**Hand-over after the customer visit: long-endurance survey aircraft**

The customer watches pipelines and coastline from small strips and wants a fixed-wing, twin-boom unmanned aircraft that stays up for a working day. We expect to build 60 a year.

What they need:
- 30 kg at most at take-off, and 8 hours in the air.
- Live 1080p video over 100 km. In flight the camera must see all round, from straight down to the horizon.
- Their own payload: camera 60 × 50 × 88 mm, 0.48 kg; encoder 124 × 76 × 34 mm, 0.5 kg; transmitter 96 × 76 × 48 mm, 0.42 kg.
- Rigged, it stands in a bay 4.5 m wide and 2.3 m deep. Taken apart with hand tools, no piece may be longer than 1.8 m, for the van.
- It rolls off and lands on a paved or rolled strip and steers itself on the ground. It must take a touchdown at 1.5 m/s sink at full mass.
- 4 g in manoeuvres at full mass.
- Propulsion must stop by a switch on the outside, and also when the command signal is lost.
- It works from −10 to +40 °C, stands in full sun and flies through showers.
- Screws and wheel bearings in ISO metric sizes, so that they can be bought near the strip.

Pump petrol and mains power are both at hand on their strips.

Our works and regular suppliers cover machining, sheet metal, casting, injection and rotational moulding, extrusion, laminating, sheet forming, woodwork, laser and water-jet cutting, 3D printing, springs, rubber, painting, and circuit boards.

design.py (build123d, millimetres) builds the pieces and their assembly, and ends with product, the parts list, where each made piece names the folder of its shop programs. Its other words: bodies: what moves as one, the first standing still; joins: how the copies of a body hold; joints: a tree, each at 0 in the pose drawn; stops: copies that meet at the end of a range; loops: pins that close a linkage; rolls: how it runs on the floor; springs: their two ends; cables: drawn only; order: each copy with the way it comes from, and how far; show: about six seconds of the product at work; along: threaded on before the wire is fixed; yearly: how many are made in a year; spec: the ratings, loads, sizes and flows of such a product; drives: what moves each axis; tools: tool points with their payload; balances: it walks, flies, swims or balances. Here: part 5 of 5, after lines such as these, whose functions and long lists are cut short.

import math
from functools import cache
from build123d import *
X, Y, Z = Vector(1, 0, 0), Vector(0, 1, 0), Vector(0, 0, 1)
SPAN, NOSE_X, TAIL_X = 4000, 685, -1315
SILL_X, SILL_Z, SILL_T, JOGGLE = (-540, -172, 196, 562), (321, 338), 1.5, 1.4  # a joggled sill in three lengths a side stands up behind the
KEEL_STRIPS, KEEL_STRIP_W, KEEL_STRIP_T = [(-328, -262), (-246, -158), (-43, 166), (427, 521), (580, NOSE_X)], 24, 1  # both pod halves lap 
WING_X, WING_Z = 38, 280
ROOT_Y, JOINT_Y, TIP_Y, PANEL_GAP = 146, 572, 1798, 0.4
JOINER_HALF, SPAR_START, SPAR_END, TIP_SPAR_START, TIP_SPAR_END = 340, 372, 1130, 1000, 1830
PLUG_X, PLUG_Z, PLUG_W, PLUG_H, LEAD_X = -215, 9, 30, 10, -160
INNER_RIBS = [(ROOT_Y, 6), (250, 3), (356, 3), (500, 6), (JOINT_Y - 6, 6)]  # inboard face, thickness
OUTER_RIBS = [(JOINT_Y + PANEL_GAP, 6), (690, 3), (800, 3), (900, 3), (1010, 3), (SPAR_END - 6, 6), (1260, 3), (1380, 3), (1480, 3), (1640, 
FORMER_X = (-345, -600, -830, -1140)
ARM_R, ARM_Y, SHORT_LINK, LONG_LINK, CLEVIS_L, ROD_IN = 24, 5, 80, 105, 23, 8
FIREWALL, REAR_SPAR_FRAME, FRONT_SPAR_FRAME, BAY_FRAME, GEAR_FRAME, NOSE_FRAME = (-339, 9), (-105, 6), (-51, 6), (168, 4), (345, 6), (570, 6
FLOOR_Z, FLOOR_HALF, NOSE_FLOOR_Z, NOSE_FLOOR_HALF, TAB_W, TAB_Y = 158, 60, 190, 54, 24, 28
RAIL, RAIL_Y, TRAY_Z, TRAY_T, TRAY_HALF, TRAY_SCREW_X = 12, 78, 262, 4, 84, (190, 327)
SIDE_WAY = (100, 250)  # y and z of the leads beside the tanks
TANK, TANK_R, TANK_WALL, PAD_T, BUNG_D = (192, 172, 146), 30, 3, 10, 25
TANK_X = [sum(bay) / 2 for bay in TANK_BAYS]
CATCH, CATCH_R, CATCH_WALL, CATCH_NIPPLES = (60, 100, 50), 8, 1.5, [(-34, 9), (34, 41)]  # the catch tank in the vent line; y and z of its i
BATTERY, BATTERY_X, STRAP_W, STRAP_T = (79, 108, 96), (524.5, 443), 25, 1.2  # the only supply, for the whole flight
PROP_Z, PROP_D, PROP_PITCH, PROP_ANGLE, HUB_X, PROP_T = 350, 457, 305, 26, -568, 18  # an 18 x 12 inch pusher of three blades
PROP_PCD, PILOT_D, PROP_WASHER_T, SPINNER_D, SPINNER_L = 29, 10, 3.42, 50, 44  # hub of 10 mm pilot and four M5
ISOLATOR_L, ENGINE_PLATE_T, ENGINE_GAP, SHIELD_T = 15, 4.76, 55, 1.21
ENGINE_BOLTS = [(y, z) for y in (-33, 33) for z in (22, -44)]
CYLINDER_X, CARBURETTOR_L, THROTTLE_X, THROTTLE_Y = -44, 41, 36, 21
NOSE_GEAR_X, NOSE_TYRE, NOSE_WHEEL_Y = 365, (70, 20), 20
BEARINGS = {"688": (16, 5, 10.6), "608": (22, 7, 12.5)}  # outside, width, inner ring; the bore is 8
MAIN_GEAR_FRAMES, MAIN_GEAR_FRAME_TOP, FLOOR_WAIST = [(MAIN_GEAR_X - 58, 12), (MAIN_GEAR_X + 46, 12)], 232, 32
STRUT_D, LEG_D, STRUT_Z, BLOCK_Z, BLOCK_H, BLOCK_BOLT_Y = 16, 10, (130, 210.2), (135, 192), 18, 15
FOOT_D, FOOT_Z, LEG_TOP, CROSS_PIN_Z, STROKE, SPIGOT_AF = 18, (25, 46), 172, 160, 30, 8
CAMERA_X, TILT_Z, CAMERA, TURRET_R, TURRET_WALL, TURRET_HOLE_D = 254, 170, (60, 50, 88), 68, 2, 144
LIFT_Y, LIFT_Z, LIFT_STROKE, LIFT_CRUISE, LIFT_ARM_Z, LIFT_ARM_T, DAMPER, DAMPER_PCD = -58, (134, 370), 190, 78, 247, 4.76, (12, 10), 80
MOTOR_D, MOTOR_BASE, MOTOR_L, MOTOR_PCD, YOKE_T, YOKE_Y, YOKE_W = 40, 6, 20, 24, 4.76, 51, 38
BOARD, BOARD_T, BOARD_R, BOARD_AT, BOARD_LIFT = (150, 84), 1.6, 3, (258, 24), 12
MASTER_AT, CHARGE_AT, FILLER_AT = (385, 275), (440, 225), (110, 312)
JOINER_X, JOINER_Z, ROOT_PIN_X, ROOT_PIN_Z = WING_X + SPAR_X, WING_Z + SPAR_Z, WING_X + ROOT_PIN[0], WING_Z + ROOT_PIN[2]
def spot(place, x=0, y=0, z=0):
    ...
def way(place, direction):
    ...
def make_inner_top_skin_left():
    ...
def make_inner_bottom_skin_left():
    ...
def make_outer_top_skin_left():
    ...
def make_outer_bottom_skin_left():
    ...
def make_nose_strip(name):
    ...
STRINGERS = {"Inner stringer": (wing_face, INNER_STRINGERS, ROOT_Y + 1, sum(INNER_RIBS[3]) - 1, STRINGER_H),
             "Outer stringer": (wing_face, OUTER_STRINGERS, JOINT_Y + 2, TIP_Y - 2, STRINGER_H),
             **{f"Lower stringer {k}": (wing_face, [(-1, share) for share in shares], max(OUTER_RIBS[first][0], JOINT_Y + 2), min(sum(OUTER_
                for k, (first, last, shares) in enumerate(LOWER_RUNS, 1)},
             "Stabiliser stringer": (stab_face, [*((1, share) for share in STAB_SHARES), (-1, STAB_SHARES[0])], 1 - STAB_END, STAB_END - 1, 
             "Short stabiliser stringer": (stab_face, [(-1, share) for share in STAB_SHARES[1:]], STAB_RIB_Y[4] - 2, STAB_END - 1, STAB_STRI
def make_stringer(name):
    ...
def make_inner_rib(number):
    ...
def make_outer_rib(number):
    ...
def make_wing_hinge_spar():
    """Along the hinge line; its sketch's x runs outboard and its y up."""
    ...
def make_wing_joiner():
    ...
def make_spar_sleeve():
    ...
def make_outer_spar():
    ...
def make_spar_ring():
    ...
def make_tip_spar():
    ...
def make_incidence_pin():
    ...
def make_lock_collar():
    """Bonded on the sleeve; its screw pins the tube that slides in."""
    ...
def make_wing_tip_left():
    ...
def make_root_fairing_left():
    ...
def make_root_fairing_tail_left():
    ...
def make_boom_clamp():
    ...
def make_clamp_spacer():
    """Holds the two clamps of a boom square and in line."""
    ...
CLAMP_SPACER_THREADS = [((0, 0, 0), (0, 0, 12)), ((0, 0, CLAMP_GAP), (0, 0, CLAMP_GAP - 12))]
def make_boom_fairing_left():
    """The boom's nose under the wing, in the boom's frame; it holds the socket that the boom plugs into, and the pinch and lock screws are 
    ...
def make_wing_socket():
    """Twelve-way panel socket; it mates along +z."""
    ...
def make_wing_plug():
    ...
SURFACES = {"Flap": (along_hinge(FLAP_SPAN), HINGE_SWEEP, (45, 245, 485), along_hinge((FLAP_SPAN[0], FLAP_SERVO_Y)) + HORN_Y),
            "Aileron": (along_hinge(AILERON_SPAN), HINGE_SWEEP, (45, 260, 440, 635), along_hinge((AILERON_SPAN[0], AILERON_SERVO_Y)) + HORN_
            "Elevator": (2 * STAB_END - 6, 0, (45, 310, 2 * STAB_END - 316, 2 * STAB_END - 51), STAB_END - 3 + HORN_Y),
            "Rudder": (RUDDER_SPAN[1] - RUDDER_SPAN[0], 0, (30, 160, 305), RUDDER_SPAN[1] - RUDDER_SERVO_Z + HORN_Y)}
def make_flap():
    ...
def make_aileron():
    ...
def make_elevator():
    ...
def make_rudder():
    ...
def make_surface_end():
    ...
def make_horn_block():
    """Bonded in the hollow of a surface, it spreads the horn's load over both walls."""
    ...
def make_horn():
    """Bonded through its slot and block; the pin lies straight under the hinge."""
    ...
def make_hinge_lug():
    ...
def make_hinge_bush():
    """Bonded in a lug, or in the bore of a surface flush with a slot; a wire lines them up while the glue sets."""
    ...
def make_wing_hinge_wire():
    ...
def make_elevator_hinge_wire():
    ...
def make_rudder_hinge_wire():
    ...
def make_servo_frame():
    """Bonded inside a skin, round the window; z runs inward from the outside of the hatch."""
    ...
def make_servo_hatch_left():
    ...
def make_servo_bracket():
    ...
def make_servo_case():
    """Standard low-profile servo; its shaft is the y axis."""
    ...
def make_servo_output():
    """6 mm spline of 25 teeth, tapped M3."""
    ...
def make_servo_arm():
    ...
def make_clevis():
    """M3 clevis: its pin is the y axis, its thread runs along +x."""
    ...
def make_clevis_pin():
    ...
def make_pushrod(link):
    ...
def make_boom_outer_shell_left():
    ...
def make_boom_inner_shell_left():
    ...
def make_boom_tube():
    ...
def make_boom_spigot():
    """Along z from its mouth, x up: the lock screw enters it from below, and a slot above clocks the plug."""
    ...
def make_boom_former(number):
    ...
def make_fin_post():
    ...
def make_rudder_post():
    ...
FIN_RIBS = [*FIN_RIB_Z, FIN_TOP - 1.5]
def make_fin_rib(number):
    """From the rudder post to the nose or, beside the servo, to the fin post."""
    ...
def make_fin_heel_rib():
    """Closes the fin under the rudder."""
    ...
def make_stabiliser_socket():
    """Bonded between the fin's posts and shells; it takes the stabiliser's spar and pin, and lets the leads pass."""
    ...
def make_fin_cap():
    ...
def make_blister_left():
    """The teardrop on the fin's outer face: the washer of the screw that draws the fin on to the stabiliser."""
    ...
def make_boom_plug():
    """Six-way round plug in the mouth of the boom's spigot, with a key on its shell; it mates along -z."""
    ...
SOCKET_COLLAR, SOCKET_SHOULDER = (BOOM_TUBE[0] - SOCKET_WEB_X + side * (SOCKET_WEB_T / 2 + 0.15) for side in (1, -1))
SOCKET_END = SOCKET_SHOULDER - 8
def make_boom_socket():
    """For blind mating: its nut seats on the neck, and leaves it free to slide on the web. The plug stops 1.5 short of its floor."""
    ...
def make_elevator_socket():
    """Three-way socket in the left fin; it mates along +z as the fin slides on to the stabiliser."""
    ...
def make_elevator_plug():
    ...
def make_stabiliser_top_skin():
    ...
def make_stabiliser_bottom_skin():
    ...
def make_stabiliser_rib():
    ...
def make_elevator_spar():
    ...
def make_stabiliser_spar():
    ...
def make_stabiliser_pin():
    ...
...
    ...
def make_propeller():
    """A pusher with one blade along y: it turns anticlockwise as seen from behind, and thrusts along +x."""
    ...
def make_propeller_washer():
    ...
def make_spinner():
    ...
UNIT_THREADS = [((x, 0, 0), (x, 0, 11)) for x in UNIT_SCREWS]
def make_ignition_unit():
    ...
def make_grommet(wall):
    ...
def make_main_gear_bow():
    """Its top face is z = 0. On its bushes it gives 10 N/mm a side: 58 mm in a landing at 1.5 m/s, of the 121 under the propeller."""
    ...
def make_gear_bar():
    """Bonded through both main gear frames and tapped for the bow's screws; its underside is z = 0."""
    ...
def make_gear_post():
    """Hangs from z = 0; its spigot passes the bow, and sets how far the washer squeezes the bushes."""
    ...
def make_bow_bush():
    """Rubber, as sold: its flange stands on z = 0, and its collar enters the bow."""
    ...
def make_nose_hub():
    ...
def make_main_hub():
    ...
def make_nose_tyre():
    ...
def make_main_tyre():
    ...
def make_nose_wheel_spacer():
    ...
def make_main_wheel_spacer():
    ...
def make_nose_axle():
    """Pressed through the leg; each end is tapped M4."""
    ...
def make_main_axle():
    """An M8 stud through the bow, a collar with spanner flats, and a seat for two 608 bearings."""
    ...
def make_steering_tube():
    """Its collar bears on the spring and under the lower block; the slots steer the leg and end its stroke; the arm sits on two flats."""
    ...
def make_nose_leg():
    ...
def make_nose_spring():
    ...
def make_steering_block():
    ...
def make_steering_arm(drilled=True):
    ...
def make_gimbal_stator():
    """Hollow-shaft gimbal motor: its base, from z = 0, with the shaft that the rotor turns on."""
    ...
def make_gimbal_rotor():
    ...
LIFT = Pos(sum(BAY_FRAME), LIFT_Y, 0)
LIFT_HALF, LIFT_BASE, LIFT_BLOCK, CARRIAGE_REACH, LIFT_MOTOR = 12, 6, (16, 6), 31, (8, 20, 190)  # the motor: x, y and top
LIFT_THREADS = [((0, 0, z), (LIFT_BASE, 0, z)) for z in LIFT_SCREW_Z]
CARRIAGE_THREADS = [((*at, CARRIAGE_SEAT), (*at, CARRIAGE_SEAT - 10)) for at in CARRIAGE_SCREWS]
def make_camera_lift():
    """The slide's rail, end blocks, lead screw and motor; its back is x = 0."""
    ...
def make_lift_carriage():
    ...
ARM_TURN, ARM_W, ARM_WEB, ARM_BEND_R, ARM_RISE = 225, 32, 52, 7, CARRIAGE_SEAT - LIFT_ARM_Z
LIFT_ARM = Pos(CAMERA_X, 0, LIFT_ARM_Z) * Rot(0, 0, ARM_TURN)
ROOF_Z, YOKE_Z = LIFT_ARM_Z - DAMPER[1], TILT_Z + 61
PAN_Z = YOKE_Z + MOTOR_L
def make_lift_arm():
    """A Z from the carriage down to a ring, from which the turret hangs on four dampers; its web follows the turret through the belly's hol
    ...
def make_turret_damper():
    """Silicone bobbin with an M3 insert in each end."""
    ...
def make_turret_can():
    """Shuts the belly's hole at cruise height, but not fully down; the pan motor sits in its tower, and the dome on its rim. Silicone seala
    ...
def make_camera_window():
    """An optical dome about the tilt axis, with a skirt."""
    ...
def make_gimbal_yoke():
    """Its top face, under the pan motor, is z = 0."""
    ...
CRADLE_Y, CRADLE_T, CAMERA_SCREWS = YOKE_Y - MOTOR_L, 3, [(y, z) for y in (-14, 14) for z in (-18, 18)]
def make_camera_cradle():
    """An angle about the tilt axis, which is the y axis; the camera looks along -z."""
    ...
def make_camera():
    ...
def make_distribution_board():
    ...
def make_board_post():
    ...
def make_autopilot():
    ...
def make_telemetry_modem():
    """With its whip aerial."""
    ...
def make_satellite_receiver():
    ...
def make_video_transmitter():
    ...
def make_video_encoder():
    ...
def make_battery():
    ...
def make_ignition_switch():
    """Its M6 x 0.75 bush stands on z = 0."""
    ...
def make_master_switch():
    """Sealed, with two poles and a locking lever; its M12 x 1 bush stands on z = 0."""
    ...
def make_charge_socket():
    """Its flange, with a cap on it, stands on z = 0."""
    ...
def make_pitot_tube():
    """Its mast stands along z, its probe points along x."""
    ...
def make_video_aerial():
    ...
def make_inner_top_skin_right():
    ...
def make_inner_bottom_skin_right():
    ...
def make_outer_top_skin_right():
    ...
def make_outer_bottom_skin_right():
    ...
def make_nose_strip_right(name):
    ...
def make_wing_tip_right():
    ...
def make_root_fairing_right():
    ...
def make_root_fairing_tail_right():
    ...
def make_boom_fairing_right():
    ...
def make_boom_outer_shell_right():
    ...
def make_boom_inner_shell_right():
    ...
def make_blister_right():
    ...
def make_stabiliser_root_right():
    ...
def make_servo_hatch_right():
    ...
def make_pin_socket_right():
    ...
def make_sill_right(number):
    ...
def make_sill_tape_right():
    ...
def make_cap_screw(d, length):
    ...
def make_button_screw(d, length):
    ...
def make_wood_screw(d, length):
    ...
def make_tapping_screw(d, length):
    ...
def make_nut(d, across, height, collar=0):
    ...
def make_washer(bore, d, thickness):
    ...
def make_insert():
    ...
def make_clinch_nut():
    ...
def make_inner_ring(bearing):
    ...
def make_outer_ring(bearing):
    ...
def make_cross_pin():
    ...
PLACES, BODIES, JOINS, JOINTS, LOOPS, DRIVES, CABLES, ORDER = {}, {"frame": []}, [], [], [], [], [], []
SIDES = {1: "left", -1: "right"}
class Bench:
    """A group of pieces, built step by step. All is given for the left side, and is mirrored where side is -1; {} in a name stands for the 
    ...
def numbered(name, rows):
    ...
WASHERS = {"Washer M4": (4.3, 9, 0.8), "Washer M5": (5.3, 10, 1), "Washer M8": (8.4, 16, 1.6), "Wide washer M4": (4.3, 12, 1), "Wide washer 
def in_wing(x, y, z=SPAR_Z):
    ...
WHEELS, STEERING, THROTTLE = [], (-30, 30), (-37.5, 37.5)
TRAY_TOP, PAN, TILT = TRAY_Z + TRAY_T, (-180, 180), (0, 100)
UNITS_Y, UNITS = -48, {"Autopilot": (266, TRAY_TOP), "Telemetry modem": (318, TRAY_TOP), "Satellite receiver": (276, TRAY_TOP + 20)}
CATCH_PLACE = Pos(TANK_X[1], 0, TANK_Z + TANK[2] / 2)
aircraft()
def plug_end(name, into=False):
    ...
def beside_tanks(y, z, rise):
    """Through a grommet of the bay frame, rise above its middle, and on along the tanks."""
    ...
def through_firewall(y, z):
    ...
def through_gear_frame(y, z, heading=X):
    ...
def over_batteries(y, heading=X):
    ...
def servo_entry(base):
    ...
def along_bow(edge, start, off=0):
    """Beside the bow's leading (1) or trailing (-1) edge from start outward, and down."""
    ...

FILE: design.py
def harness():
    pod, way_y, wall_y = Bench("harness"), SIDE_WAY[0] - 3, SIDE_WAY[0] - 6
    for side, name in SIDES.items():
        start = plug_end(name + " wing")
        over = [((204, start[0][1] + 28, 322), Y)] if side > 0 else [((218, 0, 318), (1, -0.4, 0)), ((240, -44, 326), -Y), ((226, -86, 308), (-0.8, -0.6, -1))]  # round the slide
        pod.lead(5, [start, *over, ((204, side * way_y, 282), -Z), *beside_tanks(side * way_y, 263, 2.5),
                     ((JOINER_X - 72, side * 94, 276), (-1, 0, 0.5)), ((WING_X + PLUG_X, side * 116, WING_Z + PLUG_Z), Y * side), (in_wing(PLUG_X, side * (ROOT_Y - PANEL_GAP - 13), PLUG_Z), Y * side)])
    pod.lead(2.5, [plug_end("throttle"), ((254, -50, 334), (-0.3, -1, 0)), ((226, -way_y, 290), -Z), *beside_tanks(-way_y, 250, -2.5), *through_firewall(-wall_y, 250),
                   ((-373, -66, 300), (0, 0.6, 1)), ((-373, -22, 324), Y), servo_entry(THROTTLE_BRACKET)])
    pod.lead(3, [plug_end("ignition"), ((236, 78, 304), Y), ((236, way_y - 4, 280), -Z), ((232, 91, 240), -Z), (spot(SWITCH, 3, 0, -16.5), Y)], "red rubber")
    pod.lead(3, [(spot(SWITCH, -3, 0, -16.5), -Y), ((200, 91, 240), (-1, 0, 1)), *beside_tanks(way_y, 250, -2.5), *through_firewall(wall_y, 250), ((-358, 80, 215), (0, -0.5, -1)),
                 ((-350, 33, IGNITION_Z), -Y)], "red rubber")
    pod.lead(5, [((FIREWALL[0] - 22, 10, IGNITION_Z), -X), (spot(ENGINE, CYLINDER_X + 8, 0, -144), -X)])
    pod.lead(2.5, [(spot(ENGINE, -60, -28), -Y), (spot(ENGINE, -50, -56, -50), (0.3, 0, -1)), (spot(ENGINE, -10, -50, -140), (1, 0.4, -0.8)), ((FIREWALL[0] - 22, -14, IGNITION_Z), X)])
    for name, x, pole in zip(("front battery", "rear battery"), BATTERY_X, (-1, 1)):
        y, top = plug_end(name)[0][1], NOSE_FLOOR_Z + BATTERY[2]
        feed, out = ([(spot(MASTER, across, 6 * pole, -depth), way(MASTER, Z) * heading) for depth in (35, 27)[::heading]] for across, heading in ((5, 1), (-5, -1)))
        pod.lead(5, [((x - 14, 24 + 6 * pole, top), Z), ((x - 32, 24 + 6 * pole, top + 18), -X), ((391, 40 + 6 * pole, top + 4), (-0.4, 0.5, -1)), *feed], "red rubber")
        pod.lead(5, [*out, ((366, y / 2 + 36, 292), (-0.4, -0.5, 1)), through_gear_frame(y, 312, -X), plug_end(name, True)], "red rubber")
        pod.lead(4, [((x - 24, BATTERY[1] / 2, 250), Y), (spot(CHARGE, -12 * pole, 0, -34), (pole, 0, -0.5)), (spot(CHARGE, -2.5 * pole, 0, -18), way(CHARGE, Z))], "red rubber")
    pod.lead(2.5, [plug_end("steering"), through_gear_frame(56, 322), ((GEAR_FACE + 16, 34, 270), -Z), servo_entry(STEER_BRACKET)])
    face = NOSE_FRAME[0] - VIDEO_FLANGE[2] + VIDEO[2]  # of the transmitter; its leads are long enough to follow it out
    pod.lead(3, [plug_end("video"), through_gear_frame(35, 332), *over_batteries(4), ((face + 2, 4, 286), (1, 0, -0.4)), ((face + 18, 4, 266), -Z), ((face, 4, 252), -X)])
    pod.lead(3, [((face, -4, 252), X), ((face + 18, -4, 266), Z), ((face + 2, -4, 286), (-1, 0, 0.4)), *over_batteries(-4, -X), through_gear_frame(12, 338, -X), ((270, 92, 300), (-0.4, 0, -1)), ((245, 92, 245), (-0.4, 0, -1)), (spot(AERIAL, z=-40), way(AERIAL, Z)),
                 (spot(AERIAL, z=-7), way(AERIAL, Z))])
    # The turret's two leads climb the arm's web, and hang from its top in a loop behind the turret, with slack for the slide's stroke
    def from_turret(side):
        x, edge, lift = LIFT_WAY[0] + 2 * side, -8 - 2 * side, "camera lift"
        return [((CAMERA_X, 1.5 * side, PAN_Z), Z, lift), (spot(LIFT_ARM, 14, -2 * side, 11), way(LIFT_ARM, X), lift), (spot(LIFT_ARM, 36, edge, 9), way(LIFT_ARM, X), lift),
                (spot(LIFT_ARM, ARM_WEB - 3, edge, 24), Z, lift), (spot(LIFT_ARM, ARM_WEB - 3, edge, 86), Z, lift), ((197, -22, 352 - 2 * side), -X, lift), ((x, -24, 336), -Z, lift),
                ((x, -9, 205), Y), ((x, LIFT_WAY[1], 236), Z)]

    pod.lead(2.5, [*from_turret(-1), ((*LIFT_WAY, TRAY_Z - 2), Z), ((*LIFT_WAY, 300), Z), ((230, 4, 334), X), plug_end("gimbal", True)])
    pod.lead(2, [*from_turret(1), ((182, 28, 252), Y), ((204, 78, 236), (1, 0.6, -0.4)), ((300, 78, 190), (1, -0.1, -0.4)),
                 through_gear_frame(56, 166), ((BATTERY_FRAME[0], 26, 166), X), ((ENCODER_X - ENCODER[0] / 2, 24, 166), X)])
    motor = spot(LIFT, *LIFT_MOTOR)
    pod.lead(2.5, [plug_end("lift"), ((250, -8, 364), -X), ((194, -14, 372), (-1, -0.6, 0)), ((motor.X - 4, motor.Y + 3, 350), -Z), ((motor.X - 4, motor.Y + 3, 240), -Z), (motor, -Z)])
    pod.lead(3, [((ENCODER_X + ENCODER[0] / 2, 4, 169), X), ((NOSE_FRAME[0] + 3, 4, 169), X), ((face + 2, 4, 180), (1, 0, 0.6)), ((face + 18, 4, 204), Z), ((face, 4, 218), -X)])
    pod.lead(2.5, [((CAMERA_X, 0, YOKE_Z), -Z), ((CAMERA_X, 8, YOKE_Z - 6.3), Y), ((CAMERA_X + 8, 30, YOKE_Z - 8), (1, 1.5, -0.3)), ((CAMERA_X + 24, 48, TILT_Z + 26), (0, 0.3, -1)),
                   ((CAMERA_X + 14, YOKE_Y + 10, TILT_Z + 1), -X), ((CAMERA_X, YOKE_Y + YOKE_T, TILT_Z), -Y), ((CAMERA_X, YOKE_Y - 2, TILT_Z), -Y)], body="camera pan")
    pod.lead(2.5, [((CAMERA_X, CRADLE_Y + 1, TILT_Z), -Y), ((CAMERA_X, CAMERA[1] / 2, TILT_Z), -Y)], body="camera tilt")
    (pilot, _), (modem, _), (receiver, lid) = UNITS.values()
    pod.lead(4, [plug_end("autopilot"), ((237, -22, 308), (0.4, -1, 0)), ((pilot - 22, UNITS_Y + 13, lid), -Z)])
    pod.lead(2.5, [((modem - 11, UNITS_Y - 12, TRAY_TOP + 14), Z), ((receiver, UNITS_Y - 18, 312), -X), ((pilot - 16, UNITS_Y - 15, lid), -Z)])
    pod.lead(2.5, [((receiver - 8, UNITS_Y, lid + 15.5), Z), ((pilot - 8, UNITS_Y, lid + 28), -X), ((pilot - 17, UNITS_Y, lid), -Z)])
    pod.lead(3, [(spot(PITOT, z=-12), -way(PITOT, Z)), ((290, 91, 262), Z), ((262, 30, 345), (-0.3, -1, 0)), ((pilot - 25, UNITS_Y - 4, lid), -Z)], "clear")
    # Fuel, in series: air enters the rear tank through the catch tank, the rear tank feeds the front one, and the carburettor draws from that through the filter.
    # Both tanks fill from the valve in the pod's side, through the front one. Each hose end is tied with locking wire
    (front_feed, front_vent, inlet), (rear_feed, rear_vent, _) = ([Vector(x - BUNG_X - a, -b, TANK_Z + TANK[2] / 2 + 14) for a, b in TANK_NIPPLES] for x in TANK_X)
    pod.lead(6, [(spot(FILLER, z=-22), -way(FILLER, Z)), ((FILLER_AT[0] - 20, 56, 326), (-1, -1, 0.7)), (inlet + (24, 4, 26), -X), (inlet, -Z)], "yellow rubber")
    low, high = (spot(CATCH_PLACE, -CATCH[0] / 2 - 10, *at) for at in CATCH_NIPPLES)
    pod.lead(6, [(rear_vent, Z), (rear_vent + (-16, -6, 21), (-1, -0.6, 0)), (low + (-42, 8, 12), (0, -0.6, -1)), (low + (-20, 0, 0), X), (low, X)], "yellow rubber")
    pod.lead(6, [(high, -X), ((-304, 60, 336), (-1, 0.6, -1)), ((-321.5, 70, 290), -Z), ((-321.5, 68, 200), -Z), ((-319, 64, 162), -Z), (spot(VENT, z=-12), way(VENT, Z))], "yellow rubber")
    # Vent and drains run along the bow's edges and end far out, clear of the exhaust, the chin scoop and the propeller; cable ties hold them
    tank_drain, engine_drain = ((spot(place, *DRAIN_BARB), -way(place, Y)) for place in DRAINS)
    pod.lead(6, [tank_drain, *along_bow(1, 90)], "yellow rubber")
    pod.lead(6, [engine_drain, ((-322, 66, 109), (1, 0.8, -0.1)), *along_bow(-1, 130)], "yellow rubber")
    pod.lead(6, [(spot(VENT, z=10), way(VENT, Z)), ((-300, 112, 108), (1, 1, -0.2)), *along_bow(-1, 170, 6.5)], "yellow rubber")
    pod.lead(6, [(rear_feed, Z), (rear_feed + (0, 0, 24), Z), (rear_feed + (22, 0, 45), X), (rear_feed + (76, 0, 45), X), (front_vent + (-26, 0, 26), X), (front_vent, -Z)], "yellow rubber")
    pod.lead(6, [(front_feed, Z), (front_feed + (-12, -26, 26), (-0.7, -1, 0)), ((-250, FILTER_AT[0] + 12, FILTER_AT[1] + 12), (-1, -0.2, -0.1)), ((sum(FIREWALL) + 13, *FILTER_AT), -X)], "yellow rubber")
    pod.lead(6, [((sum(FIREWALL) - 26, *FILTER_AT), -X), (spot(ENGINE, 18, -45, 8), Y), (spot(ENGINE, 18, -25, 8), Y)], "yellow rubber")


harness()

def copies(name, piece):
    return [place * piece for place in PLACES[name]]


if __name__ == "__main__":
    assembly = Compound(children=[
        *copies("Firewall", make_firewall()),  # Firewall
        *copies("Isolator", make_isolator()),  # Isolator
        *copies("Ignition unit", make_ignition_unit()),  # Ignition unit
        *copies("Grommet", make_grommet(FIREWALL[1])),  # Grommet
        *copies("Crankshaft", make_crankshaft()),  # Crankshaft
        *copies("Engine", make_engine()),  # Engine
        *copies("Heat shield", make_heat_shield()),  # Heat shield
        *copies("Clinch nut M3", make_clinch_nut()),  # Clinch nut M3
        *copies("Cooling baffle", make_cooling_baffle()),  # Cooling baffle
        *copies("Baffle seal", make_baffle_seal()),  # Baffle seal
        *copies("Outlet duct", make_outlet_duct()),  # Outlet duct
        *copies("Carburettor", make_carburettor()),  # Carburettor
        *copies("Throttle", make_throttle()),  # Throttle
        *copies("Engine stand off", make_engine_stand_off()),  # Engine stand off
        *copies("Engine plate", make_engine_plate()),  # Engine plate
        *copies("Servo bracket", make_servo_bracket()),  # Servo bracket
        *copies("Servo", make_servo_case()),  # Servo
        *copies("Servo output", make_servo_output()),  # Servo output
        *copies("Servo arm", make_servo_arm()),  # Servo arm
        *copies("Pushrod 80", make_pushrod(80)),  # Pushrod 80
        *copies("Clevis", make_clevis()),  # Clevis
        *copies("Clevis pin", make_clevis_pin()),  # Clevis pin
        *copies("Muffler", make_muffler()),  # Muffler
        *copies("Gear floor", make_gear_floor()),  # Gear floor
        *copies("Gear bar", make_gear_bar()),  # Gear bar
        *copies("Main gear frame 1", make_main_gear_frame(1)),  # Main gear frame 1
        *copies("Main gear frame 2", make_main_gear_frame(2)),  # Main gear frame 2
        *copies("Rear spar frame", make_rear_spar_frame()),  # Rear spar frame
        *copies("Joiner block", make_joiner_block()),  # Joiner block
        *copies("Front spar frame", make_front_spar_frame()),  # Front spar frame
        *copies("Tank floor", make_tank_floor()),  # Tank floor
        *copies("Bay frame", make_bay_frame()),  # Bay frame
        *copies("Bay grommet", make_grommet(BAY_FRAME[1])),  # Bay grommet
        *copies("Camera lift", make_camera_lift()),  # Camera lift
        *copies("Lift carriage", make_lift_carriage()),  # Lift carriage
        *copies("Tray rail", make_tray_rail()),  # Tray rail
        *copies("Nose gear frame", make_nose_gear_frame()),  # Nose gear frame
        *copies("Steering block", make_steering_block()),  # Steering block
        *copies("Nose leg", make_nose_leg()),  # Nose leg
        *copies("Nose axle", make_nose_axle()),  # Nose axle
        *copies("Nose spring", make_nose_spring()),  # Nose spring
        *copies("Steering tube", make_steering_tube()),  # Steering tube
        *copies("Cross pin", make_cross_pin()),  # Cross pin
        *copies("Nose hub", make_nose_hub()),  # Nose hub
        *copies("Nose wheel spacer", make_nose_wheel_spacer()),  # Nose wheel spacer
        *copies("Nose tyre", make_nose_tyre()),  # Nose tyre
        *copies("Steering arm", make_steering_arm()),  # Steering arm
        *copies("Tank pad", make_tank_pad()),  # Tank pad
        *copies("Front tank buffer", make_tank_buffer("Front")),  # Front tank buffer
        *copies("Rear tank buffer", make_tank_buffer("Rear")),  # Rear tank buffer
        *copies("Battery frame", make_battery_frame()),  # Battery frame
        *copies("Battery floor", make_battery_floor()),  # Battery floor
        *copies("Nose frame", make_nose_frame()),  # Nose frame
        *copies("Pod shell left", make_pod_shell_left()),  # Pod shell left
        *copies("Ignition switch", make_ignition_switch()),  # Ignition switch
        *copies("Pitot tube", make_pitot_tube()),  # Pitot tube
        *copies("Video aerial", make_video_aerial()),  # Video aerial
        *copies("Vent nipple", make_vent_nipple()),  # Vent nipple
        *copies("Drain elbow", make_drain_elbow()),  # Drain elbow
        *copies("Master switch", make_master_switch()),  # Master switch
        *copies("Charge socket", make_charge_socket()),  # Charge socket
        *copies("Fuel filler", make_fuel_filler()),  # Fuel filler
        *copies("Blanking plug", make_blanking_plug()),  # Blanking plug
        *copies("Keel strip 1", make_keel_strip(1)),  # Keel strip 1
        *copies("Keel strip 2", make_keel_strip(2)),  # Keel strip 2
        *copies("Keel strip 3", make_keel_strip(3)),  # Keel strip 3
        *copies("Keel strip 4", make_keel_strip(4)),  # Keel strip 4
        *copies("Keel strip 5", make_keel_strip(5)),  # Keel strip 5
        *copies("Cowl boss", make_cowl_boss()),  # Cowl boss
        *copies("Pod shell right", make_pod_shell_right()),  # Pod shell right
        *copies("Camera window", make_camera_window()),  # Camera window
        *copies("Sill 1 left", make_sill_left(1)),  # Sill 1 left
        *copies("Sill 1 right", make_sill_right(1)),  # Sill 1 right
        *copies("Sill 2 left", make_sill_left(2)),  # Sill 2 left
        *copies("Sill 2 right", make_sill_right(2)),  # Sill 2 right
        *copies("Sill 3 left", make_sill_left(3)),  # Sill 3 left
        *copies("Sill 3 right", make_sill_right(3)),  # Sill 3 right
        *copies("Sill tape left", make_sill_tape_left()),  # Sill tape left
        *copies("Sill tape right", make_sill_tape_right()),  # Sill tape right
        *copies("Pin socket left", make_pin_socket_left()),  # Pin socket left
        *copies("Pin socket right", make_pin_socket_right()),  # Pin socket right
        *copies("Encoder seat 1", make_encoder_seat(1)),  # Encoder seat 1
        *copies("Encoder seat 2", make_encoder_seat(2)),  # Encoder seat 2
        *copies("Gear post", make_gear_post()),  # Gear post
        *copies("Bow bush", make_bow_bush()),  # Bow bush
        *copies("Main gear bow", make_main_gear_bow()),  # Main gear bow
        *copies("Main axle", make_main_axle()),  # Main axle
        *copies("Main hub", make_main_hub()),  # Main hub
        *copies("Main wheel spacer", make_main_wheel_spacer()),  # Main wheel spacer
        *copies("Main tyre", make_main_tyre()),  # Main tyre
        *copies("Wing joiner", make_wing_joiner()),  # Wing joiner
        *copies("Fuel tank", make_fuel_tank()),  # Fuel tank
        *copies("Tank cap", make_tank_cap()),  # Tank cap
        *copies("Catch tank", make_catch_tank()),  # Catch tank
        *copies("Front tank strap", make_front_tank_strap()),  # Front tank strap
        *copies("Rear tank strap", make_rear_tank_strap()),  # Rear tank strap
        *copies("Fuel filter", make_fuel_filter()),  # Fuel filter
        *copies("Avionics tray", make_avionics_tray()),  # Avionics tray
        *copies("Gimbal motor", make_gimbal_stator()),  # Gimbal motor
        *copies("Gimbal rotor", make_gimbal_rotor()),  # Gimbal rotor
        *copies("Gimbal yoke", make_gimbal_yoke()),  # Gimbal yoke
        *copies("Camera cradle", make_camera_cradle()),  # Camera cradle
        *copies("Camera", make_camera()),  # Camera
        *copies("Turret can", make_turret_can()),  # Turret can
        *copies("Turret damper", make_turret_damper()),  # Turret damper
        *copies("Lift arm", make_lift_arm()),  # Lift arm
        *copies("Board post", make_board_post()),  # Board post
        *copies("Distribution board", make_distribution_board()),  # Distribution board
        *copies("Autopilot", make_autopilot()),  # Autopilot
        *copies("Telemetry modem", make_telemetry_modem()),  # Telemetry modem
        *copies("Satellite receiver", make_satellite_receiver()),  # Satellite receiver
        *copies("Video transmitter", make_video_transmitter()),  # Video transmitter
        *copies("Video encoder", make_video_encoder()),  # Video encoder
        *copies("Battery", make_battery()),  # Battery
        *copies("Battery pad", make_battery_pad()),  # Battery pad
        *copies("Battery strap", make_battery_strap()),  # Battery strap
        *copies("Root fairing left", make_root_fairing_left()),  # Root fairing left
        *copies("Root fairing tail left", make_root_fairing_tail_left()),  # Root fairing tail left
        *copies("Wing socket", make_wing_socket()),  # Wing socket

        *copies("Spar sleeve", make_spar_sleeve()),  # Spar sleeve
        *copies("Inner rib 1", make_inner_rib(1)),  # Inner rib 1
        *copies("Inner rib 2", make_inner_rib(2)),  # Inner rib 2
        *copies("Inner rib 3", make_inner_rib(3)),  # Inner rib 3
        *copies("Inner rib 4", make_inner_rib(4)),  # Inner rib 4
        *copies("Lock collar", make_lock_collar()),  # Lock collar
        *copies("Incidence pin", make_incidence_pin()),  # Incidence pin
        *copies("Wing plug", make_wing_plug()),  # Wing plug
        *copies("Boom clamp", make_boom_clamp()),  # Boom clamp
        *copies("Clamp spacer", make_clamp_spacer()),  # Clamp spacer
        *copies("Inner stringer", make_stringer("Inner stringer")),  # Inner stringer
        *copies("Inner nose strip left", make_nose_strip("Inner")),  # Inner nose strip left
        *copies("Inner nose strip right", make_nose_strip_right("Inner")),  # Inner nose strip right
        *copies("Inner rib 5", make_inner_rib(5)),  # Inner rib 5
        *copies("Inner bottom skin left", make_inner_bottom_skin_left()),  # Inner bottom skin left
        *copies("Inner top skin left", make_inner_top_skin_left()),  # Inner top skin left
        *copies("Boom fairing left", make_boom_fairing_left()),  # Boom fairing left
        *copies("Boom socket", make_boom_socket()),  # Boom socket
        *copies("Root fairing right", make_root_fairing_right()),  # Root fairing right
        *copies("Root fairing tail right", make_root_fairing_tail_right()),  # Root fairing tail right
        *copies("Inner bottom skin right", make_inner_bottom_skin_right()),  # Inner bottom skin right
        *copies("Inner top skin right", make_inner_top_skin_right()),  # Inner top skin right
        *copies("Boom fairing right", make_boom_fairing_right()),  # Boom fairing right
        *copies("Stabiliser spar", make_stabiliser_spar()),  # Stabiliser spar
        *copies("Stabiliser rib", make_stabiliser_rib()),  # Stabiliser rib
        *copies("Elevator spar", make_elevator_spar()),  # Elevator spar
        *copies("Stabiliser nose strip", make_nose_strip("Stabiliser")),  # Stabiliser nose strip
        *copies("Elevator plug", make_elevator_plug()),  # Elevator plug
        *copies("Hinge lug", make_hinge_lug()),  # Hinge lug
        *copies("Hinge bush", make_hinge_bush()),  # Hinge bush
        *copies("Stabiliser bottom skin", make_stabiliser_bottom_skin()),  # Stabiliser bottom skin
        *copies("Servo frame", make_servo_frame()),  # Servo frame
        *copies("Stabiliser top skin", make_stabiliser_top_skin()),  # Stabiliser top skin
        *copies("Elevator", make_elevator()),  # Elevator
        *copies("Horn block", make_horn_block()),  # Horn block
        *copies("Surface end", make_surface_end()),  # Surface end
        *copies("Horn", make_horn()),  # Horn
        *copies("Elevator hinge wire", make_elevator_hinge_wire()),  # Elevator hinge wire
        *copies("Servo hatch left", make_servo_hatch_left()),  # Servo hatch left
        *copies("Spar plug", make_spar_plug()),  # Spar plug
        *copies("Stabiliser pin", make_stabiliser_pin()),  # Stabiliser pin
        *copies("Stabiliser root left", make_stabiliser_root_left()),  # Stabiliser root left
        *copies("Boom tube", make_boom_tube()),  # Boom tube
        *copies("Boom spigot", make_boom_spigot()),  # Boom spigot
        *copies("Fin nose strip", make_nose_strip("Fin")),  # Fin nose strip
        *copies("Elevator socket", make_elevator_socket()),  # Elevator socket
        *copies("Boom plug", make_boom_plug()),  # Boom plug
        *copies("Boom former 1", make_boom_former(1)),  # Boom former 1
        *copies("Boom former 2", make_boom_former(2)),  # Boom former 2
        *copies("Boom former 3", make_boom_former(3)),  # Boom former 3
        *copies("Boom former 4", make_boom_former(4)),  # Boom former 4
        *copies("Fin post", make_fin_post()),  # Fin post
        *copies("Stabiliser socket", make_stabiliser_socket()),  # Stabiliser socket
        *copies("Rudder post", make_rudder_post()),  # Rudder post
        *copies("Fin rib 1", make_fin_rib(1)),  # Fin rib 1
        *copies("Fin rib 2", make_fin_rib(2)),  # Fin rib 2
        *copies("Fin rib 3", make_fin_rib(3)),  # Fin rib 3
        *copies("Fin rib 4", make_fin_rib(4)),  # Fin rib 4
        *copies("Fin rib 5", make_fin_rib(5)),  # Fin rib 5
        *copies("Fin rib 6", make_fin_rib(6)),  # Fin rib 6
        *copies("Fin rib 7", make_fin_rib(7)),  # Fin rib 7
        *copies("Fin rib 8", make_fin_rib(8)),  # Fin rib 8
        *copies("Fin heel rib", make_fin_heel_rib()),  # Fin heel rib
        *copies("Boom inner shell left", make_boom_inner_shell_left()),  # Boom inner shell left
        *copies("Boom outer shell left", make_boom_outer_shell_left()),  # Boom outer shell left
        *copies("Rudder", make_rudder()),  # Rudder
        *copies("Rudder hinge wire", make_rudder_hinge_wire()),  # Rudder hinge wire
        *copies("Fin cap", make_fin_cap()),  # Fin cap
        *copies("Blister left", make_blister_left()),  # Blister left
        *copies("Pushrod 105", make_pushrod(105)),  # Pushrod 105
        *copies("Stabiliser root right", make_stabiliser_root_right()),  # Stabiliser root right
        *copies("Boom inner shell right", make_boom_inner_shell_right()),  # Boom inner shell right
        *copies("Boom outer shell right", make_boom_outer_shell_right()),  # Boom outer shell right
        *copies("Blister right", make_blister_right()),  # Blister right
        *copies("Servo hatch right", make_servo_hatch_right()),  # Servo hatch right
        *copies("Tip spar", make_tip_spar()),  # Tip spar
        *copies("Spar ring", make_spar_ring()),  # Spar ring
        *copies("Outer spar", make_outer_spar()),  # Outer spar
        *copies("Outer rib 1", make_outer_rib(1)),  # Outer rib 1
        *copies("Outer rib 2", make_outer_rib(2)),  # Outer rib 2
        *copies("Outer rib 3", make_outer_rib(3)),  # Outer rib 3
        *copies("Outer rib 4", make_outer_rib(4)),  # Outer rib 4
        *copies("Outer rib 5", make_outer_rib(5)),  # Outer rib 5
        *copies("Outer rib 6", make_outer_rib(6)),  # Outer rib 6
        *copies("Outer rib 7", make_outer_rib(7)),  # Outer rib 7
        *copies("Outer rib 8", make_outer_rib(8)),  # Outer rib 8
        *copies("Outer rib 9", make_outer_rib(9)),  # Outer rib 9
        *copies("Outer rib 10", make_outer_rib(10)),  # Outer rib 10
        *copies("Outer rib 11", make_outer_rib(11)),  # Outer rib 11
        *copies("Wing hinge spar", make_wing_hinge_spar()),  # Wing hinge spar
        *copies("Outer stringer", make_stringer("Outer stringer")),  # Outer stringer
        *copies("Lower stringer 1", make_stringer("Lower stringer 1")),  # Lower stringer 1
        *copies("Lower stringer 2", make_stringer("Lower stringer 2")),  # Lower stringer 2
        *copies("Lower stringer 3", make_stringer("Lower stringer 3")),  # Lower stringer 3
        *copies("Lower stringer 4", make_stringer("Lower stringer 4")),  # Lower stringer 4
        *copies("Stabiliser stringer", make_stringer("Stabiliser stringer")),  # Stabiliser stringer
        *copies("Short stabiliser stringer", make_stringer("Short stabiliser stringer")),  # Short stabiliser stringer
        *copies("Outer nose strip left", make_nose_strip("Outer")),  # Outer nose strip left
        *copies("Outer nose strip right", make_nose_strip_right("Outer")),  # Outer nose strip right
        *copies("Outer bottom skin left", make_outer_bottom_skin_left()),  # Outer bottom skin left
        *copies("Outer top skin left", make_outer_top_skin_left()),  # Outer top skin left
        *copies("Flap", make_flap()),  # Flap
        *copies("Aileron", make_aileron()),  # Aileron
        *copies("Wing tip left", make_wing_tip_left()),  # Wing tip left
        *copies("Wing hinge wire", make_wing_hinge_wire()),  # Wing hinge wire
        *copies("Outer bottom skin right", make_outer_bottom_skin_right()),  # Outer bottom skin right
        *copies("Outer top skin right", make_outer_top_skin_right()),  # Outer top skin right
        *copies("Wing tip right", make_wing_tip_right()),  # Wing tip right
        *copies("Propeller", make_propeller()),  # Propeller
        *copies("Propeller washer", make_propeller_washer()),  # Propeller washer
        *copies("Spinner", make_spinner()),  # Spinner
        *copies("Main hatch", make_main_hatch()),  # Main hatch
        *copies("Air scoop", make_air_scoop()),  # Air scoop
        *copies("Hatch lip", make_hatch_lip()),  # Hatch lip
        *copies("Lip tape", make_lip_tape()),  # Lip tape
        *copies("Nose hatch", make_nose_hatch()),  # Nose hatch
        *copies("Cowl cover", make_cowl_cover()),  # Cowl cover
        *copies("Pipe shroud", make_pipe_shroud()),  # Pipe shroud
        *copies("Bearing 608 inner ring", make_inner_ring("608")),  # Bearing 608 inner ring
        *copies("Bearing 608 outer ring", make_outer_ring("608")),  # Bearing 608 outer ring
        *copies("Bearing 688 inner ring", make_inner_ring("688")),  # Bearing 688 inner ring
        *copies("Bearing 688 outer ring", make_outer_ring("688")),  # Bearing 688 outer ring
        *copies("Button screw M3x6, thread lock", make_button_screw(3, 6)),  # Button screw M3x6, thread lock
        *copies("Button screw M3x6, nylon patch", make_button_screw(3, 6)),  # Button screw M3x6, nylon patch
        *copies("Button screw M3x8, nylon patch", make_button_screw(3, 8)),  # Button screw M3x8, nylon patch
        *copies("Button screw M3x8, thread lock", make_button_screw(3, 8)),  # Button screw M3x8, thread lock
        *copies("Button screw M4x10, thread lock", make_button_screw(4, 10)),  # Button screw M4x10, thread lock
        *copies("Cap screw M3x8, thread lock", make_cap_screw(3, 8)),  # Cap screw M3x8, thread lock
        *copies("Cap screw M4x12, thread lock", make_cap_screw(4, 12)),  # Cap screw M4x12, thread lock
        *copies("Cap screw M4x16, thread lock", make_cap_screw(4, 16)),  # Cap screw M4x16, thread lock
        *copies("Cap screw M4x12, nylon patch", make_cap_screw(4, 12)),  # Cap screw M4x12, nylon patch
        *copies("Cap screw M4x25, thread lock", make_cap_screw(4, 25)),  # Cap screw M4x25, thread lock
        *copies("Cap screw M4x20, nylon patch", make_cap_screw(4, 20)),  # Cap screw M4x20, nylon patch
        *copies("Cap screw M4x40", make_cap_screw(4, 40)),  # Cap screw M4x40
        *copies("Cap screw M4x50, nylon patch", make_cap_screw(4, 50)),  # Cap screw M4x50, nylon patch
        *copies("Cap screw M4x50, thread lock", make_cap_screw(4, 50)),  # Cap screw M4x50, thread lock
        *copies("Cap screw M5x10, thread lock", make_cap_screw(5, 10)),  # Cap screw M5x10, thread lock
        *copies("Cap screw M5x16, thread lock", make_cap_screw(5, 16)),  # Cap screw M5x16, thread lock
        *copies("Cap screw M5x35, thread lock", make_cap_screw(5, 35)),  # Cap screw M5x35, thread lock
        *copies("Cap screw M5x45, thread lock", make_cap_screw(5, 45)),  # Cap screw M5x45, thread lock
        *copies("Cap screw M5x70, thread lock", make_cap_screw(5, 70)),  # Cap screw M5x70, thread lock
        *copies("Cap screw M6x50, thread lock", make_cap_screw(6, 50)),  # Cap screw M6x50, thread lock
        *copies("Insert M3", make_insert()),  # Insert M3
        *copies("Lock nut M4", make_nut(4, 7, 3.2, 1.8)),  # Lock nut M4
        *copies("Lock nut M8", make_nut(8, 13, 6.8, 2.4)),  # Lock nut M8
        *copies("Nut M3", make_nut(3, 5.5, 2.4)),  # Nut M3
        *copies("Tapping screw 2.2x6.5", make_tapping_screw(2.2, 6.5)),  # Tapping screw 2.2x6.5
        *copies("Tapping screw 2.9x13", make_tapping_screw(2.9, 13)),  # Tapping screw 2.9x13
        *copies("Tapping screw 2.9x9.5", make_tapping_screw(2.9, 9.5)),  # Tapping screw 2.9x9.5
        *copies("Thin nut M12x1", make_nut(12, 18, 6)),  # Thin nut M12x1
        *copies("Thin nut M6x0.75", make_nut(6, 10, 3)),  # Thin nut M6x0.75
        *copies("Washer M4", make_washer(*WASHERS["Washer M4"])),  # Washer M4
        *copies("Washer M5", make_washer(*WASHERS["Washer M5"])),  # Washer M5
        *copies("Washer M8", make_washer(*WASHERS["Washer M8"])),  # Washer M8
        *copies("Wide washer M4", make_washer(*WASHERS["Wide washer M4"])),  # Wide washer M4
        *copies("Wide washer M6", make_washer(*WASHERS["Wide washer M6"])),  # Wide washer M6
        *copies("Wood screw 3x10", make_wood_screw(3, 10)),  # Wood screw 3x10
    ])

# ================================================================ the product
GREY, BLACK = "#6f7378 paint", "black paint"
ALUMINIUM = "aluminium 6061-T6"


def handed(*names):
    return [f"{name} {side}" for name in names for side in SIDES.values()]


MADE = [  # material, finish, pieces
    ("ASA", GREY, [*handed("Pod shell", "Inner top skin", "Inner bottom skin", "Outer top skin", "Outer bottom skin", "Boom outer shell", "Boom inner shell"),
                   "Main hatch", "Nose hatch", "Stabiliser top skin", "Stabiliser bottom skin", *SURFACES, "Surface end"]),
    ("ASA", "grey plastic", [*handed("Inner nose strip", "Outer nose strip"), "Stabiliser nose strip", "Fin nose strip", *numbered("Keel strip", KEEL_STRIPS)]),
    ("PA12", GREY, [*handed("Wing tip", "Root fairing", "Root fairing tail", "Boom fairing", "Stabiliser root", "Blister"), "Fin cap", "Air scoop", "Cowl cover"]),
    ("PA12", BLACK, [*handed("Servo hatch"), "Turret can"]),
    ("PA12", "white plastic", [*handed(*numbered("Sill", SILL_X[1:])), *handed("Pin socket"), *numbered("Encoder seat", ENCODER_SCREW_X), "Hatch lip",
                               "Cowl boss", "Hinge lug", "Horn block", "Servo frame", "Servo bracket", "Stabiliser socket", "Camera cradle"]),
    ("plywood", "plywood", [*numbered("Inner rib", INNER_RIBS), *numbered("Outer rib", OUTER_RIBS), *numbered("Boom former", FORMER_X), *numbered("Fin rib", FIN_RIBS),
                            "Wing hinge spar", "Spar ring", "Fin post", "Rudder post", "Fin heel rib", "Stabiliser rib", "Elevator spar", "Firewall", "Rear spar frame",
                            "Front spar frame", "Bay frame", "Nose gear frame", "Battery frame", "Nose frame", "Gear floor", "Tank floor", "Battery floor", "Avionics tray",
                            *numbered("Main gear frame", MAIN_GEAR_FRAMES)]),
    ("beech", "beech", ["Tray rail"]),
    ("spruce", "spruce", list(STRINGERS)),
    ("aluminium 7075-T6", "aluminium", ["Wing joiner", "Spar sleeve", "Outer spar"]),
    (ALUMINIUM, "aluminium", ["Lock collar", "Boom clamp", "Boom spigot", "Joiner block", "Spar plug", "Horn", "Engine plate", "Engine stand off", "Gear bar", "Gear post",
                              "Nose wheel spacer", "Main wheel spacer", "Steering arm", "Nose hub", "Main hub", "Pipe shroud"]),
    ("aluminium 7075-T6", BLACK, ["Main gear bow"]),
    (ALUMINIUM, BLACK, ["Spinner", "Propeller washer"]),
    ("aluminium 5052-H32", "aluminium", ["Gimbal yoke", "Lift arm", "Heat shield", "Cooling baffle"]),
    ("silicone", "black rubber", ["Baffle seal"]),
    ("PPSU", "black plastic", ["Outlet duct"]),
    ("alloy steel 42CrMo4", "blackened steel", ["Nose leg", "Steering tube", "Nose axle", "Main axle"]),
    ("stainless steel 304", "stainless steel", ["Wing hinge wire", "Elevator hinge wire", "Rudder hinge wire"]),
    ("spring steel", "blackened steel", ["Nose spring"]),
    ("acetal (POM)", "black plastic", ["Steering block"]),
    ("HDPE", "white plastic", ["Fuel tank"]),
    ("foam", "black foam", ["Tank pad", "Front tank buffer", "Rear tank buffer", "Battery pad"]),
    ("FR4", "green", ["Distribution board"]),
]


def tapped(d, *holes, male=False):
    return [{"male": male, "d": d, "pitch": {3: 0.5, 4: 0.7, 5: 0.8, 6: 1, 8: 1.25}[d], "from": list(a), "to": list(b)} for a, b in holes]


def bought(name, finish, material, grams, *threads):
    return {"bought": name, "finish": finish, "material": material, "grams": grams, **({"threads": sum(threads, [])} if threads else {})}


ENGINE_NAME = "two-stroke petrol motor 55 cm3, 3.8 kW at 7200 rpm, with Hall sensor"
CARBURETTOR_NAME = "pumping carburettor, 14 mm"
SERVO_NAME = "low-profile servo 12 V, 3 N m, steel gears 300:1, magnetic encoder"
GIMBAL_NAME = "hollow-shaft gimbal motor 12 V, 0.15 N m, with driver, encoder and slip ring"
LIFT_NAME = f"lead screw slide 12 V, {LIFT_STROKE} mm stroke, 60 N, with motor, driver and end switches"
PILOT_END = CRANK_END - PROP_T - PROP_WASHER_T + 0.5
BOUGHT = {
    "Engine": bought(ENGINE_NAME, "aluminium", "aluminium", 900, tapped(5, *(((0, y, z), (-10, y, z)) for y, z in ENGINE_BOLTS)), tapped(4, *(((0, y, y), (-10, y, y)) for y in CARBURETTOR_BOLTS)),
                     tapped(5, *(((CYLINDER_X + x, EXHAUST_Y, EXHAUST_Z), (CYLINDER_X + x, EXHAUST_Y - 12, EXHAUST_Z)) for x in MUFFLER_BOLTS))),
    "Crankshaft": bought(ENGINE_NAME, "steel", "steel", 330, tapped(5, ((PILOT_END, 0, 0), (PILOT_END + 16, 0, 0)), *(((CRANK_END, y, z), (CRANK_END + 16, y, z)) for y, z in circle_of(PROP_PCD)))),
    "Carburettor": bought(CARBURETTOR_NAME, "aluminium", "aluminium", 105),
    "Throttle": bought(CARBURETTOR_NAME, "brass", "brass", 12),
    "Muffler": bought("muffler for a 55 cm3 engine", "aluminium", "aluminium", 170),
    "Ignition unit": bought("electronic ignition 12 V 6 W", "aluminium", "aluminium", 130, tapped(4, *UNIT_THREADS)),
    "Isolator": bought("silicone bobbin 20 x 15, M5", "black rubber", "silicone", 12, tapped(5, ((0, 0, 0), (0, 0, 6.5)), ((0, 0, ISOLATOR_L), (0, 0, ISOLATOR_L - 6.5)))),
    "Propeller": bought("carbon pusher propeller 18 x 12, three blades", BLACK, "carbon fibre", 165),
    "Fuel filter": bought("bulkhead fuel filter", "aluminium", "aluminium", 9, [{"male": True, "d": 12, "pitch": 1, "from": [0, 0, 0], "to": [0, 0, -18]}]),
    "Tank cap": bought("tank stopper for a 25 mm hole, with pickup, vent and capped filling nipple", "black rubber", "rubber NBR", 28),
    "Catch tank": bought("overflow bottle 250 ml with two nipples for 3 mm hose", "white plastic", "HDPE", 36),
    "Vent nipple": bought("flanged bulkhead nipple for 3 mm hose", "aluminium", "aluminium", 1),
    "Drain elbow": bought("flanged drain elbow for 4 mm hose", "aluminium", "aluminium", 1),
    "Bow bush": bought("stepped rubber bush 10 x 13 x 22, flange 5, 70 Shore A", "black rubber", "rubber NBR", 2),
    **{name: bought("self-adhesive soft silicone sponge tape 7 x 2 x 1170", "black foam", "silicone", 4) for name in handed("Sill tape")},
    "Lip tape": bought("self-adhesive soft silicone sponge tape 12 x 2 x 180", "black foam", "silicone", 1),
    "Grommet": bought("grommet 11 x 14 for a 9 mm wall", "black rubber", "rubber NBR", 1.5),
    "Bay grommet": bought("grommet 11 x 14 for a 4 mm wall", "black rubber", "rubber NBR", 1),
    "Blanking plug": bought("blanking plug for a 12 mm hole", "black rubber", "silicone", 0.8),
    "Fuel filler": bought("self-closing fuel filler valve for 3 mm hose", "aluminium", "aluminium", 6),
    "Front tank strap": {**bought("hook-and-loop strap 25 x 750", "black fabric", "fabric", 18), "flexible": True},
    "Rear tank strap": {**bought("hook-and-loop strap 25 x 900", "black fabric", "fabric", 21), "flexible": True},
    "Battery strap": {**bought("hook-and-loop strap 25 x 500", "black fabric", "fabric", 10), "flexible": True},
    "Servo": bought(SERVO_NAME, "black plastic", "aluminium", 54),
    "Servo output": bought(SERVO_NAME, "steel", "steel", 3, tapped(3, ((0, 5.5, 0), (0, -1, 0)))),
    "Servo arm": bought("servo arm 24 mm, 25-tooth spline, reamed for a 2 mm pin", "red paint", "aluminium", 3),
    "Hinge bush": bought("plain bush 2 x 3 x 5, bore E10", "bronze", "phosphor bronze", 0.17),
    "Clevis": bought("clevis M3", "steel", "steel", 2.5, tapped(3, ((CLEVIS_L, 0, 0), (13, 0, 0)))),
    "Clevis pin": bought("grooved clevis pin 2 x 6", "steel", "steel", 0.2),
    "Tip spar": bought("carbon tube 20 x 18 x 830", "black plastic", "carbon fibre", 77),
    "Incidence pin": bought("carbon tube 10 x 7 x 150", "black plastic", "carbon fibre", 9),
    "Boom tube": bought("carbon tube 30 x 28.5 x 894", "black plastic", "carbon fibre", 96),
    "Stabiliser spar": bought("carbon tube 16 x 14 x 1082", "black plastic", "carbon fibre", 79),
    "Stabiliser pin": bought("carbon tube 6 x 4 x 106", "black plastic", "carbon fibre", 3),
    "Nose tyre": bought("foam-cored tyre 70 x 20", "dark grey rubber", "rubber", 32),
    "Main tyre": bought("foam-cored tyre 90 x 28", "black rubber", "rubber", 75),
    "Gimbal motor": bought(GIMBAL_NAME, "black paint", "aluminium", 42, tapped(3, *(((*at, 0), (*at, 5)) for at in circle_of(MOTOR_PCD)))),
    "Gimbal rotor": bought(GIMBAL_NAME, "black paint", "steel", 45, tapped(3, *(((*at, MOTOR_L), (*at, MOTOR_L - 6)) for at in circle_of(MOTOR_PCD)))),
    "Camera": bought("1080p zoom camera 12 V 5 W", "black paint", "aluminium", 480, tapped(3, *(((-CAMERA[0] / 2, y, z), (6 - CAMERA[0] / 2, y, z)) for y, z in CAMERA_SCREWS))),
    "Camera window": bought("optical dome 136 x 2 with skirt, hard-coated", "clear", "PC", 95),
    "Camera lift": bought(LIFT_NAME, "aluminium", "aluminium", 200, tapped(4, *LIFT_THREADS)),
    "Lift carriage": bought(LIFT_NAME, "black paint", "aluminium", 45, tapped(4, *CARRIAGE_THREADS)),
    "Turret damper": bought("silicone bobbin 12 x 10, M3, 2 N/mm", "black rubber", "silicone", 2.5, tapped(3, ((0, 0, 0), (0, 0, 4)), ((0, 0, DAMPER[1]), (0, 0, DAMPER[1] - 4)))),
    "Autopilot": bought("autopilot 5 V 3 W with gyros, accelerometers, magnetometer, barometer and airspeed sensor", "black plastic", "ABS", 70),
    "Telemetry modem": bought("900 MHz modem 5 V 4 W", "aluminium", "aluminium", 40),
    "Satellite receiver": bought("satellite receiver 5 V 0.5 W", "black plastic", "ABS", 25),
    "Video transmitter": bought("video transmitter 12 V 20 W, 100 km", "aluminium", "aluminium", 420),
    "Video encoder": bought("1080p video encoder and recorder 12 V 6 W", "black paint", "aluminium", 500),
    "Video aerial": bought("stub aerial 1.4 GHz", "black plastic", "ABS", 20),
    "Pitot tube": bought("pitot-static probe on a mast", "aluminium", "aluminium", 12),
    "Master switch": bought("sealed two-pole toggle switch 12 V 30 A, locking lever", "black plastic", "PA6", 40, [{"male": True, "d": 12, "pitch": 1, "from": [0, 0, 0], "to": [0, 0, 10]}]),
    "Charge socket": bought("sealed 4-way panel socket with cap, 12 A a pin", "black plastic", "PA6", 10),
    "Battery": bought("Li-ion battery 11.1 V 35 Ah with protection board, balancer, thermistor and charge lead", "blue plastic", "PVC", 1750),
    "Wing socket": bought("12-way keyed socket, 5 A a pin", "green plastic", "PA6", 5),
    "Wing plug": bought("12-way keyed plug, 5 A a pin", "green plastic", "PA6", 5),
    "Boom socket": bought("6-way keyed blind-mate socket for a floating mount, 5 A a pin", "black plastic", "PA6", 8,
                          [{"male": True, "d": 12, "pitch": 1, "from": [0, 0, SOCKET_SHOULDER], "to": [0, 0, SOCKET_END]}]),
    "Boom plug": bought("6-way keyed round plug, 5 A a pin", "black plastic", "PA6", 9),
    "Elevator socket": bought("3-way keyed oval socket, 5 A a pin", "black plastic", "PA6", 2),
    "Elevator plug": bought("3-way keyed oval plug, 5 A a pin", "black plastic", "PA6", 2),
    "Clamp spacer": bought("hexagon spacer M4 x 80", "aluminium", "aluminium", 9, tapped(4, *CLAMP_SPACER_THREADS)),
    "Board post": bought("hexagon spacer M3 x 12", "brass", "brass", 2, tapped(3, ((0, 0, 0), (0, 0, BOARD_LIFT)))),
    "Wide washer M4": bought("washer 4.3 x 12 x 1, ISO 7093", "steel", "steel", 0.8),
    "Wide washer M6": bought("washer 6.6 x 22 x 2, ISO 7094", "steel", "steel", 5.4),
    "Ignition switch": bought("toggle switch 12 V 6 A", "black plastic", "PA6", 5, [{"male": True, "d": 6, "pitch": 0.75, "from": [0, 0, 0], "to": [0, 0, 8]}]),
    "Cross pin": bought("centre-grooved pin 4 x 14, ISO 8742", "steel", "steel", 1.4),
    "Insert M3": {"bought": "INSERT M3x6"},
    "Clinch nut M3": {"bought": "CLINCH M3"},
    **{f"Pushrod {link}": {"bought": f"ROD M3x{link - 2 * (CLEVIS_L - ROD_IN)}"} for link in (SHORT_LINK, LONG_LINK)},
    **{f"Bearing {bearing} {part} ring": {"bought": f"BEARING {bearing}"} for bearing in BEARINGS for part in ("inner", "outer")},
}
STANDARDS = {"Cap screw": "ISO4762", "Button screw": "ISO7380", "Wood screw": "WOOD", "Tapping screw": "TAPPING", "Washer": "ISO7089", "Nut": "ISO4032", "Thin nut": "ISO4035", "Lock nut": "ISO10511"}
PIECES = {name: {"folder": name.lower().replace(" ", "_"), "material": material, "finish": finish} for material, finish, names in MADE for name in names}
PIECES.update(BOUGHT)
PIECES.update({name: {"bought": f"{STANDARDS[kind]} {size}"} for name in PLACES for kind, _, size in [name.partition(",")[0].rpartition(" ")] if kind in STANDARDS})

product = {
    "name": "Fixed-wing twin-boom UAV",
    "yearly": 60,
    "pieces": PIECES,
    "bodies": BODIES,
    "joins": JOINS,
    "joints": JOINTS,
    "loops": LOOPS,
    "drives": DRIVES,
    "stops": [{"joint": "nose spring", "at": at, "between": ["Cross pin-1", "Steering tube-1"]} for at in (0, STROKE)]
    + [{"joint": "camera lift", "at": at, "between": ["Lift carriage-1", "Camera lift-1"]} for at in (0, LIFT_STROKE)],
    "springs": [{"copy": "Nose spring-1", "from": ["nose leg", [NOSE_GEAR_X, 0, FOOT_Z[1]]], "to": ["steering", [NOSE_GEAR_X, 0, STRUT_Z[0]]]}],
    "rolls": {"along": [1, 0, 0], "wheels": WHEELS},
    "balances": True,
    # The payload is the camera and its link, which are drawn. At full stroke it looks all round, from straight down to the horizon;
    # at cruise height the nose gear hides 30 deg each side of the track, down to 50 deg.
    "tools": [{"on": "Camera-1", "at": [CAMERA_X, 0, TILT_Z], "payload_kg": 0}],
    # Bus, 9.9 to 12.6 V: two packs of 388 Wh, each through its pole of the 30 A master switch, a 15 A fuse and diodes; 80 W in the mean, 27 A with all servos stalled.
    #   The packs are charged in place, each by its own lead from the outside socket.
    # Servos, 12 V: nine (0.3 A each in flight, 2.5 A at stall, encoders inside), each on its own 3 A fuse and its own three wires, by the wing, throttle and steering plugs;
    #   each wing loom carries its flap, aileron and rudder, the left one the elevator too; the autopilot gives their signals.
    # Payload rail, 12 V, 5 A fuse: video transmitter and, from it, the encoder; the turret's slide (driver and end switches inside); through the slip rings both gimbal motors
    #   (drivers and encoders inside) and the camera. Slide and gimbal share one serial line from the autopilot.
    # 5 V, 2 A from the board's converter: autopilot, and from it the modem and the satellite receiver.
    # Ignition, 12 V, 2 A fuse: through the outside switch and the board's cut-off transistor, which opens when the autopilot's signal is lost;
    #   either stops the engine. The Hall sensor's lead and the spark lead run to the ignition unit.
    "cables": CABLES,
    "order": ORDER,
    "show": [
        {"move": {"left aileron servo": 20, "right aileron servo": -20, "elevator servo": -25, "left rudder servo": 25, "right rudder servo": -25, "steering servo": 30}, "seconds": 1},
        {"move": {"left aileron servo": -20, "right aileron servo": 20, "elevator servo": 25, "left rudder servo": -25, "right rudder servo": 25, "steering servo": -30}, "seconds": 1},
        {"move": {"left aileron servo": 0, "right aileron servo": 0, "elevator servo": 0, "left rudder servo": 0, "right rudder servo": 0, "steering servo": 0,
                  "left flap servo": 30, "right flap servo": 30, "throttle servo": 37.5, "camera lift": LIFT_CRUISE, "camera tilt": 75, "propeller": 720}, "seconds": 2},
        {"move": {"propeller": 4320, "roll": 1500, "elevator servo": -15, "camera pan": 120}, "seconds": 2.5, "steady": True},
    ],
    # The dry mass is an estimate; fuel makes it up to the 30 kg at take-off.
    # The loads are the lift of each outer panel at 4 g.
    "spec": {"size": [NOSE_X - TAIL_X, SPAN, None], "grams": 23000, "volts": 12, "watts": 80, "run_hours": 8,
             "loads": [{"on": f"Outer spar-{k}", "newtons": 350, "way": [0, 0, 1], "at": [JOINER_X, side * SPAR_END, JOINER_Z]} for k, side in enumerate(SIDES, 1)]},
}
